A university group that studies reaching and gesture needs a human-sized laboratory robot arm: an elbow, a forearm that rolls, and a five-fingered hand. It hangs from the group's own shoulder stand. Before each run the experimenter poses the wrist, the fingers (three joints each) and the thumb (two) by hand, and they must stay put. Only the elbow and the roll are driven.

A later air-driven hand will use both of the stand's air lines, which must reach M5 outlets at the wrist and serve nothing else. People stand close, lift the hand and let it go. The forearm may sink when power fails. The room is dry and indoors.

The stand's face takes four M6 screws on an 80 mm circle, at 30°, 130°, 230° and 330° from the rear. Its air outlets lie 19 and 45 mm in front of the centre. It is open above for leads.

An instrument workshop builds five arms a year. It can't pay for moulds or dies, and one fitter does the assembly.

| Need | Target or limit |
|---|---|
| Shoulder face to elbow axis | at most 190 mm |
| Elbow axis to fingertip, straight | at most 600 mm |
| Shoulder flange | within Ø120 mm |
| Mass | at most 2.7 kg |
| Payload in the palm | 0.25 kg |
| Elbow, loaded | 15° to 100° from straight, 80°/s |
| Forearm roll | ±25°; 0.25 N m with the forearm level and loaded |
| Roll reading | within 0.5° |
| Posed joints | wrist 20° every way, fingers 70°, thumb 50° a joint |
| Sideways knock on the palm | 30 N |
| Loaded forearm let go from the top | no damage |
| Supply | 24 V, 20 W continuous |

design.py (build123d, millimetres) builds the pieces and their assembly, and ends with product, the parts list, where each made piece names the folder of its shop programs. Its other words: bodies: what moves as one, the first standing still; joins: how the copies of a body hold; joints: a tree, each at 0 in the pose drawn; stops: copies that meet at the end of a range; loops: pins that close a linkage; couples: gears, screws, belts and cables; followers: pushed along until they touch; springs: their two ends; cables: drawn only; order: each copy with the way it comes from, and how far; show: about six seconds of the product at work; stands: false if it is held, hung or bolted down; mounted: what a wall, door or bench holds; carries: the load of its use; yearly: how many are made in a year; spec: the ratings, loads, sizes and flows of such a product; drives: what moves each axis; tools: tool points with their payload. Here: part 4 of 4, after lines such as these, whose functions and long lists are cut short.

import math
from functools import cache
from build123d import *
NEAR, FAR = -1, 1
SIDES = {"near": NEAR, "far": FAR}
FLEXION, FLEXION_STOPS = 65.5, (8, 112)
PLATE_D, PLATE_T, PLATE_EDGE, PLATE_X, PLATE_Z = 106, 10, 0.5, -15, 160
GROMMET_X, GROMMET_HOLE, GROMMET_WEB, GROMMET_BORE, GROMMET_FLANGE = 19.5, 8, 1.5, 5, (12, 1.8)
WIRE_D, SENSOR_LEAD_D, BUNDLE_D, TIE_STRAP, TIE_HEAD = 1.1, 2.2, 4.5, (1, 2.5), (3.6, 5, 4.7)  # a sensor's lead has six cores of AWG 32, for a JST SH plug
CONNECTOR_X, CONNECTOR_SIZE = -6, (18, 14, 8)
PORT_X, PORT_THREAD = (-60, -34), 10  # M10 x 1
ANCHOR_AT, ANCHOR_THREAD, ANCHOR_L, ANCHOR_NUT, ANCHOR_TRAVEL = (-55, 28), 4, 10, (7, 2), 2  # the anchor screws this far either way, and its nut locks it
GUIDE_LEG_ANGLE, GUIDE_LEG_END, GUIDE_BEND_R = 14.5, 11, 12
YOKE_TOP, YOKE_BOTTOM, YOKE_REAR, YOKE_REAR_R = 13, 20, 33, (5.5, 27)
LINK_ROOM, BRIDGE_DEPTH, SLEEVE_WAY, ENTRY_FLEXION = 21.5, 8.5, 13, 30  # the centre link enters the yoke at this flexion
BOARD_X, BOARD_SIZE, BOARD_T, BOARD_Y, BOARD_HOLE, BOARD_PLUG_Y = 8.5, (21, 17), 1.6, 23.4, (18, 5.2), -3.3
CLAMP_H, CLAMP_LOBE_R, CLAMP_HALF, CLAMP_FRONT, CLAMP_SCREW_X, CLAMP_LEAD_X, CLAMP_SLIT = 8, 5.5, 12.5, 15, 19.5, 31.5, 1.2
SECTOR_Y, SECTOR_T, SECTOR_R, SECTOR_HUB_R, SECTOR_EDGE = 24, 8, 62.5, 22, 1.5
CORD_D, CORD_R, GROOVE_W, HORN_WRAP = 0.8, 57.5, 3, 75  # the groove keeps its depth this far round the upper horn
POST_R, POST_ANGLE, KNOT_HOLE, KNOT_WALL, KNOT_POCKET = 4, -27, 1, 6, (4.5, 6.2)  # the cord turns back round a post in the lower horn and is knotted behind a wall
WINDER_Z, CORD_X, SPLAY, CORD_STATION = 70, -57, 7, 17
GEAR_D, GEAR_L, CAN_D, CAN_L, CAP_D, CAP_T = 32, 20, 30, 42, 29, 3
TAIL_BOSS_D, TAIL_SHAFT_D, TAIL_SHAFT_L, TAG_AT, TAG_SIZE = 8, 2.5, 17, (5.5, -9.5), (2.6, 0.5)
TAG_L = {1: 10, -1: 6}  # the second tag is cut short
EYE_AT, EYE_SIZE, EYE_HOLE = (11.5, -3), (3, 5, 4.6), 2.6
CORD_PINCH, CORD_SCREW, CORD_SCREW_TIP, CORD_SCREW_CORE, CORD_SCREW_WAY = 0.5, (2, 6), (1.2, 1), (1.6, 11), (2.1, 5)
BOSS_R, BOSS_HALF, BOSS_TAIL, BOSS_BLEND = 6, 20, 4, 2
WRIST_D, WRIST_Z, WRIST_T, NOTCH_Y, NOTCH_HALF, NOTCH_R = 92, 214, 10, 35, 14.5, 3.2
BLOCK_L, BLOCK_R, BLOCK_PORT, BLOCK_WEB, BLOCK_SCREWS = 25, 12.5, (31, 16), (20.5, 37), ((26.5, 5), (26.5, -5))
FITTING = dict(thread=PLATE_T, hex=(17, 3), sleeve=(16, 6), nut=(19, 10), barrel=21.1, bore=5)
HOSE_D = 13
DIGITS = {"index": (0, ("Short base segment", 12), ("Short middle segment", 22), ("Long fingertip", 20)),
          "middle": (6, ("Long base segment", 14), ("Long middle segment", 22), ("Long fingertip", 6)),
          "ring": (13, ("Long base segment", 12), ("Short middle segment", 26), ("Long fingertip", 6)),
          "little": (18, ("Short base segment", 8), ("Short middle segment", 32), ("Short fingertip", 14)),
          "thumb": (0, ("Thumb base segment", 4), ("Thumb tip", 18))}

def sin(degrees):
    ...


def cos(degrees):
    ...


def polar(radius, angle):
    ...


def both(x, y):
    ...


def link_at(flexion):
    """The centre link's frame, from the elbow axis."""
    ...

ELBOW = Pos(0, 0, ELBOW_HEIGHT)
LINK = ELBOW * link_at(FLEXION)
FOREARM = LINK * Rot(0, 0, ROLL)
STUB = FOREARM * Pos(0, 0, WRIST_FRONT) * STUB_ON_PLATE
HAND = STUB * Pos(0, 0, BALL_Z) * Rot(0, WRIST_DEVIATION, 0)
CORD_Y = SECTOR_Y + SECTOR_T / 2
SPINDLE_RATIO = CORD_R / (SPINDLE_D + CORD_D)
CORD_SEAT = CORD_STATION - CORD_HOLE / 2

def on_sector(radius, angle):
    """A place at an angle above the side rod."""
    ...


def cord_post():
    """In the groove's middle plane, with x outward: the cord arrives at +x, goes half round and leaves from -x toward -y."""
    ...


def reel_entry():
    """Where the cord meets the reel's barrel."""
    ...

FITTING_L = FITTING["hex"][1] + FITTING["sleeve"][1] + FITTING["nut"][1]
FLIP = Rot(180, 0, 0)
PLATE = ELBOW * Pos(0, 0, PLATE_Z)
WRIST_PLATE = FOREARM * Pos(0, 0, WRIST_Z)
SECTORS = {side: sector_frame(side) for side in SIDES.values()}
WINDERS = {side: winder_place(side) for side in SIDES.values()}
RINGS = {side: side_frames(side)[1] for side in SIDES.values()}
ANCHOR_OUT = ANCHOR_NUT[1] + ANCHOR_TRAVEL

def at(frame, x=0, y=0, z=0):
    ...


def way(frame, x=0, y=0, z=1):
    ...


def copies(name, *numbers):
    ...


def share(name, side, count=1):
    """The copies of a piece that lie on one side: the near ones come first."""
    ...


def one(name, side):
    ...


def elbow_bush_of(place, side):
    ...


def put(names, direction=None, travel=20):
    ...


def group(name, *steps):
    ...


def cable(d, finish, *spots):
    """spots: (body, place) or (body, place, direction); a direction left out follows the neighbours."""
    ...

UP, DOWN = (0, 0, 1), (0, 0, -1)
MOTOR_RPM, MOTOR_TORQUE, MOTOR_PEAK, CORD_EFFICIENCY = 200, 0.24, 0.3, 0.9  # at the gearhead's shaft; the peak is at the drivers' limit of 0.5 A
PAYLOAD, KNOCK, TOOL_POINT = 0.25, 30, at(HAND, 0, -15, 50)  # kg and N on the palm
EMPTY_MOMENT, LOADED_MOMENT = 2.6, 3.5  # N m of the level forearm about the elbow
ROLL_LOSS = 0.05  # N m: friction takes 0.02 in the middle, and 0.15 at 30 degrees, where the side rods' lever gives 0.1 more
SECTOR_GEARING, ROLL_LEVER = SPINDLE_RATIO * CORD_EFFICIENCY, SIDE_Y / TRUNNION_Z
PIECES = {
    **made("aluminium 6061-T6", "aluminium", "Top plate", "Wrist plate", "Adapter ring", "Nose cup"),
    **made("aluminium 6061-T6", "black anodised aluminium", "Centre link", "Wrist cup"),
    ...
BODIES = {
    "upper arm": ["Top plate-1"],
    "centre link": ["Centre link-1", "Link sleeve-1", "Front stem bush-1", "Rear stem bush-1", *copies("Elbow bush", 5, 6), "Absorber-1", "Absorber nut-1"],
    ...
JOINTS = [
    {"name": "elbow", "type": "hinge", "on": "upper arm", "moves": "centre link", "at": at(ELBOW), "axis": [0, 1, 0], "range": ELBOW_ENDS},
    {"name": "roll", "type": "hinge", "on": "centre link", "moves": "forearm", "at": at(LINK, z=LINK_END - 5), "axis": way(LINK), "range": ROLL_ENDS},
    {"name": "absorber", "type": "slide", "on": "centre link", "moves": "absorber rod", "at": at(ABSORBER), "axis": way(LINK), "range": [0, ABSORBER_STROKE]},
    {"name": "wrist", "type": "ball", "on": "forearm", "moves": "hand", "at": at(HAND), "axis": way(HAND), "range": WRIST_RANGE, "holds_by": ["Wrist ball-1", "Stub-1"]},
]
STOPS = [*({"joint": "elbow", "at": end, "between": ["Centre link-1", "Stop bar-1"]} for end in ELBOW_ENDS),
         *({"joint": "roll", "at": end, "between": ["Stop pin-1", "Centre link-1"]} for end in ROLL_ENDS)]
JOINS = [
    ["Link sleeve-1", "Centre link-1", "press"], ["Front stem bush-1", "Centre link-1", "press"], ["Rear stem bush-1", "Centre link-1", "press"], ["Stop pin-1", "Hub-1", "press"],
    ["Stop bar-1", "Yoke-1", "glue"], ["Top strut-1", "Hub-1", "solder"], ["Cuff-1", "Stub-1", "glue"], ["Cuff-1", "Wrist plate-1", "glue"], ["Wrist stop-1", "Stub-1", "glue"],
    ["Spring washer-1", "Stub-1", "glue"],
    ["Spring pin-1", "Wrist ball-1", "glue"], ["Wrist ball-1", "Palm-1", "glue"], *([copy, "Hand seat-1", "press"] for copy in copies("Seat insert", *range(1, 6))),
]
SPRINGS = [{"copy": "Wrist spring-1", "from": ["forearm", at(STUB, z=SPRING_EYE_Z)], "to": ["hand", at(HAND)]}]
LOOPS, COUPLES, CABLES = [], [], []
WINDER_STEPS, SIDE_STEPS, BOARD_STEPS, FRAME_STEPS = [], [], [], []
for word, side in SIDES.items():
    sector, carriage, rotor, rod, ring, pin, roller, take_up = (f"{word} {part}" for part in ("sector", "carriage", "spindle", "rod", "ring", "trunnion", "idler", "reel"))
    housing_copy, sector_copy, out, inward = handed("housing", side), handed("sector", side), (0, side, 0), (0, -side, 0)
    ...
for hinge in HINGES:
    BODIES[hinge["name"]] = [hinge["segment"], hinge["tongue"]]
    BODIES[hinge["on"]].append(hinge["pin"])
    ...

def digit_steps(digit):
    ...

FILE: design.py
# Supply and signals. The cabinet gives 24 V through a 2 A fuse and the stop button's relay to two H-bridges, limited to 0.5 A each,
# and 3.3 V, limited to 50 mA, to the sensors. The stop button cuts the bridges off and shorts the motors. All come in at the 12-pole connector:
#   poles 1, 2: H-bridge A, by two leads of 0.25 mm2 to the tags of Motor-1
#   poles 3, 4: H-bridge B, by two leads of 0.25 mm2 to the tags of Motor-2
#   poles 5, 6: 3.3 V and ground, by one screened lead of six cores to Sensor board-1 and one to Sensor board-2
#   poles 7, 8, 9: clock, data out and data in of the controller's SPI port, at 1 MHz, in both leads
#   poles 10, 11: chip select of Sensor board-1 and of Sensor board-2
#   pole 12: the leads' screens
# Beside its ring a sensor sees a field 2.48 times as strong radially as tangentially. Its side-shaft trim (BCT 154, on the radial axis) and its zero
# are written over SPI and kept in the chip, so the magnet is glued on at any angle. What error is left goes into a table, taken every 5 degrees against
# an inclinometer of 0.05 degrees on each side rod: that holds the roll to 0.3 degrees. The stops are no reference.
# The controller stops a motor whose sector doesn't follow it, so no more cord is paid out than the reel takes in.
# The controller lowers the forearm to the end of its travel before it switches off.
# The two braided hoses bring air from valves in the cabinet, through the shoulder, to the wrist plate's outlets.
# Each is cut 340 long and has 320 between its nuts. The straightened arm at full roll needs 310, clear of rods and carriages; the slack bows out sideways
# From each fitting a hose runs in arcs: the turn of the arc's plane about the hose, its angle and its radius.
HOSE_WAYS = (((3, 38, 74), (-27, 9, 96), (-143, 35, 47), (-27, 71, 40)), ((0, 23, 83), (10, 4, 381), (176, 14, 114), (-6, 42, 46)))
HOSE_ARCHES = (((63, 57, 40), (125, 11, 46), (48, 61, 40), (15, 55, 40)), ((-99, 52, 40), (-167, 45, 40), (-3, 61, 40), (-145, 5, 118)))
# Each spot of a sensor's lead is a place from the elbow axis and a heading.
SENSOR_LOOPS = {NEAR: ((38, -22, -6.5, 0.59, 0.78, -0.2), (41.5, -8, -1.5, 0.02, 0.6, 0.8), (37, -3, 4.5, -0.86, 0.33, 0.39)),
                FAR: ((38, 20.5, 0, 0.41, -0.86, -0.31), (39, 10.5, -1, -0.23, -0.97, 0.12), (34, 2, 4.5, -0.45, -0.35, 0.82))}
SENSOR_TOP = ((18.5, 3.5, 173, -0.34, 0.65, 0.68), (3, 20.5, 170.5, -0.9, 0.3, -0.3), (-7.5, 16.5, 167, -0.49, -0.85, -0.17), (-9, CONNECTOR_SIZE[1] / 2, 166, 0, -1, 0))
# The motors' leads bow across the arm, with slack for the carriages' travel
LEAD_BOWS = {NEAR: ((13, -25, 110), (15.5, -17, 124), (19.5, 0, 128), (24, 17, 135), (23, 13, 147)),
             FAR: ((26, 25, 106), (25.5, 17, 119), (21.7, 0, 122), (18, -17, 131), (19, -13, 146))}


def fixed(x, y, z, *heading):
    return "upper arm", at(ELBOW, x, y, z), *([heading] if heading else [])


def through_grommet(x, y):
    return [fixed(GROMMET_X + x, y, PLATE_Z + z, *UP) for z in (-3, PLATE_T - 3)]


def hose_end(fitting, arcs):
    """Frames along a hose, from the bottom of its fitting's nut outward."""
    frames = [fitting * Pos(0, 0, FITTING_L - depth) for depth in (FITTING["nut"][1], 0)]
    for turn, angle, radius in arcs:
        start, count = frames[-1] * Rot(0, 0, turn) * Pos(radius, 0, 0), math.ceil(angle / 20)
        frames += [start * Rot(0, angle * k / count, 0) * Pos(-radius, 0, 0) for k in range(1, count + 1)]
    return frames


for port_x, port, course, arch in zip(PORT_X, both(*BLOCK_PORT), HOSE_WAYS, HOSE_ARCHES):
    upper, lower = hose_end(PLATE * Pos(port_x, 0, 0) * FLIP, course), hose_end(WRIST_PLATE * Pos(*port, -BLOCK_L) * FLIP, arch)
    CABLES.append(cable(HOSE_D, "#7f8c8a braided steel", *(("upper arm", at(frame), way(frame)) for frame in upper),
                        *(("forearm", at(frame), way(frame, z=-1)) for frame in reversed(lower))))

for word, side in SIDES.items():
    sector, carriage, rotor, winder = f"{word} sector", f"{word} carriage", f"{word} spindle", WINDERS[side]
    rim, tail_end = SECTORS[side] * Pos(0, 0, -side * CORD_Y), -GEAR_L - CAN_L
    post = rim * Pos(0, 0, -SECTOR_T / 2) * cord_post()
    # One polyethylene cord: from its anchor to the spindle, through the cross hole, where it is clamped, on round the sector and its post, and through the wall.
    # A knot behind the wall takes the load, and its tail goes on to the reel.
    # Its turns on the spindle are left off: on each side of the hole four work, and one and a quarter stay on at the lower stop
    CABLES.append(cable(CORD_D, "black cord", fixed(ANCHOR_AT[0], side * ANCHOR_AT[1], PLATE_Z + ANCHOR_L - ANCHOR_OUT, *DOWN), (carriage, at(winder, BOSS_HALF, 0, CORD_STATION), DOWN),
                        (rotor, at(winder, 0, 0, CORD_SEAT + CORD_PINCH / 2), DOWN), (carriage, at(winder, -BOSS_HALF, 0, CORD_STATION), DOWN), fixed(-CORD_R, side * CORD_Y, 0, *DOWN),
                        (sector, at(rim, *on_sector(CORD_R, 0)), way(rim, 0, -1, 0)),
                        *((sector, at(post, *polar(POST_R, angle)), way(post, *polar(1, angle + 90), 0)) for angle in (0, 90, 180)),
                        (sector, at(post, -POST_R, -KNOT_WALL - 1), way(post, 0, -1, 0)), (sector, at(rim, *reel_entry()), way(rim, 0, 1, 0))))
    x, y = CLAMP_LEAD_X, side * (SENSOR_LEAD_D + 0.05) / 2
    CABLES.append(cable(SENSOR_LEAD_D, "black rubber", fixed(BOARD_X + BOARD_SIZE[0] - 1, side * (BOARD_Y + 3), -side * BOARD_PLUG_Y, 1, 0, 0), *(fixed(*spot) for spot in SENSOR_LOOPS[side]),
                        fixed(x, y, YOKE_TOP, *UP), fixed(x, y, YOKE_TOP + CLAMP_H + 5, *UP), fixed(x, y, PLATE_Z - 30, *UP), *through_grommet(0, y),
                        *(fixed(sx, side * sy, sz, hx, side * hy, hz) for sx, sy, sz, hx, hy, hz in SENSOR_TOP)))
    for k, tag in enumerate((-side, side)):
        beside, (x, y) = (k - 0.5) * WIRE_D, ((1 - 2 * k) * 1.65, side * WIRE_D / 2)
        eye = [(carriage, at(winder, EYE_AT[0] + rise, -side * EYE_AT[1] + beside, tail_end - CAP_T - 2), UP) for rise in (-0.2, 2.5)]
        CABLES.append(cable(WIRE_D, "black rubber", (carriage, at(winder, -side * tag * TAG_AT[0], -side * TAG_AT[1], tail_end - TAG_L[tag] + 1.5), (-0.3, -side, 0)), *eye,
                            *(fixed(bx + beside, by, bz) for bx, by, bz in LEAD_BOWS[side]), *through_grommet(x, y), fixed(12, side * (0.6 + 1.2 * k), 173.5, -1, 0, 0),
                            fixed(CONNECTOR_X + CONNECTOR_SIZE[0] / 2, side * (1.5 + 3 * k), 167, -1, 0, -0.5)))

TO_HAND, TO_ELBOW, INTO_STUB = way(LINK), way(LINK, z=-1), way(STUB, z=-1)
ORDER = [
    put("Yoke-1"),
    group("link", put("Centre link-1"), put("Link sleeve-1", (0, 1, 0), 35), put("Rear stem bush-1", TO_HAND, 40), put("Front stem bush-1", TO_HAND),
          *(put(elbow_bush_of("link", side), (0, side, 0)) for side in SIDES.values())),
    group("wrist plate", put("Wrist plate-1"), *(put(copy, way(RINGS[side]), NOTCH_Y) for side in SIDES.values() for copy in share("Trunnion bush", side, 2)),
          put(copies("Seal", 1, 2), TO_ELBOW), put("Wrist block-1", TO_ELBOW), put(copies("Block screw", 1, 2), TO_HAND), put(copies("Hose fitting", 3, 4), TO_ELBOW),
          put(copies("Outlet plug", 1, 2), TO_HAND)),
    group("truss", put("Hub-1"), put("Top strut-1", TO_HAND, 10), put("Side strut-1", way(FOREARM, *polar(1, -60), 0)), put("Side strut-2", way(FOREARM, *polar(1, 60), 0)), put(copies("Strut spacer", 1, 2, 3), TO_HAND),
          put("@wrist plate", TO_HAND, 60), put([*copies("Side strut screw", 1, 2), "Top strut screw-1"], TO_HAND, 35),
          put("@link", TO_ELBOW, 45), put("Stem clip-1", way(LINK, -1, 0, 0)), put("Stop pin-1", way(FOREARM, -1, 0, 0)),
          put(["Absorber-1", "Absorber rod-1"], TO_HAND, 22), put("Absorber nut-1", TO_HAND, 34)),
    put("@truss", way(link_at(ENTRY_FLEXION)), 45) | {"turn": {"at": at(ELBOW), "axis": [0, 1, 0], "angle": ENTRY_FLEXION - FLEXION}},
    put("Stop bar-1", (0, 1, 0), 50),
    *SIDE_STEPS,
    put("Axle-1", (0, -1, 0), 100), *BOARD_STEPS,
    # The rods' feet are set in slow epoxy; the top plate holds them in line while it cures.
    put(copies("Back rod", 1, 2), UP), put("Rear bracket-1", UP, 160), put("Bracket screw-1", (0, 1, 0), 40), put("Bracket nut-1", (0, -1, 0)),
    put(copies("Guide rod", 1, 2), (-cos(GUIDE_LEG_ANGLE), 0, sin(GUIDE_LEG_ANGLE))),
    *WINDER_STEPS, *FRAME_STEPS,
    put(copies("Rod nut", *range(1, 9)), UP),
    group("top", put("Top plate-1"), put(copies("Hose fitting", 1, 2), DOWN), put("Connector-1", UP), put("Connector screw-1", DOWN), put("Grommet-1", UP)),
    put("@top", UP, 35), put(copies("Rod nut", *range(9, 17)), UP), put("Lead tie-1", UP),
    *(step for word, side in SIDES.items() for step in (group(f"{word} anchor", put(one("Cord anchor", side)), put(one("Anchor nut", side), UP)), put(f"@{word} anchor", DOWN, 10))),
    group("seat", put("Hand seat-1"), put(copies("Seat insert", *range(1, 6)), TO_HAND), put(copies("Seat bolt", *range(1, 6)), TO_HAND, 30)),
    # The spring goes into the ball first, and the pin then goes through its loop.
    group("palm", put("Wrist ball-1"), put("Wrist spring-1", INTO_STUB, 30), put("Spring pin-1", way(HAND, 0, 1, 0), 45), put("Spring anchor-1", INTO_STUB),
          put("Spring stop nut-1", INTO_STUB, 25), put("Palm-1", way(HAND)),
          *(step for digit in DIGITS for step in digit_steps(digit))),
    # The anchor reaches through the washer while the spring is slack; the nut then draws it in until the stop nut lands.
    group("hand", put("Stub-1"), put("Wrist stop-1", way(STUB), 40), put("Spring washer-1", INTO_STUB, 45), put("@palm", way(STUB), 80), put("Spring nut-1", INTO_STUB, 45),
          put("@seat", INTO_STUB), put(copies("Stub screw", 1, 2, 3), INTO_STUB, 45)),
    put("@hand", TO_HAND), put(copies("Dome nut", *range(1, 6)), TO_ELBOW, 8), put("Cuff-1") | {"in_place": "wound"},
]

product = {
    "name": "Cord-driven laboratory arm with a wooden hand",
    "yearly": 5,
    "pieces": PIECES,
    "bodies": BODIES,
    "joins": JOINS,
    "joints": JOINTS,
    "loops": LOOPS,
    "couples": COUPLES,
    "stops": STOPS,
    "followers": [{"joint": "absorber", "between": ["Absorber rod-1", "Stop bar-1"], "toward": -1}],
    # Both motors work both axes: in step they bend the elbow, and against each other they roll the forearm
    # The cords only pull, so the forearm's weight straightens the elbow, and the roll has what one cord can take over from the other.
    # Its rating is what a motor has left while it lifts the level, loaded arm; its peak is the whole weight of the level, empty arm on one cord; both less friction.
    # The peak falls with the sine of the flexion, to a sixth at 10 degrees: the forearm is rolled while it is raised
    # The roll's speed is the controller's limit. There is no brake. Without power the motors' drag lets the forearm sink; if it is then lifted and let go, the absorber catches it.
    "drives": [
        {"joint": "elbow", "with": "roll", "by": ["Gearhead-1", "Motor shaft-1"], "rated": round(2 * MOTOR_TORQUE * SECTOR_GEARING, 1),
         "peak": round(2 * MOTOR_PEAK * SECTOR_GEARING, 1), "speed": round(6 * MOTOR_RPM / SPINDLE_RATIO), "brake": False},
        {"joint": "roll", "with": "elbow", "by": ["Gearhead-2", "Motor shaft-2"], "rated": round((2 * MOTOR_TORQUE * SECTOR_GEARING - LOADED_MOMENT) * ROLL_LEVER - ROLL_LOSS, 2),
         "peak": round(EMPTY_MOMENT * ROLL_LEVER - ROLL_LOSS, 2), "speed": 180, "brake": False},
    ],
    "tools": [{"on": "Palm-1", "at": TOOL_POINT, "payload_kg": PAYLOAD}],
    "springs": SPRINGS,
    "cables": CABLES,
    "order": ORDER,
    "show": [{"move": {"elbow": elbow, "roll": roll}, "seconds": seconds}
             for elbow, roll, seconds in ((40, 0, 1.2), (-50, 0, 1.6), (15, 0, 1), (15, -40, 0.7), (15, 18, 0.9), (0, 0, 0.8))],
    "carries": [{"on": ["Palm-1"], "newtons": round(9.81 * PAYLOAD, 1)}],
    "stands": False,
    "mounted": ["Top plate-1"],  # on a shoulder that seals on the two air ports and is open over the leads
    "spec": {"grams": 2100, "volts": 24, "watts": 20, "loads": [{"on": "Palm-1", "newtons": KNOCK, "way": [0, 1, 0], "at": TOOL_POINT}]},
}
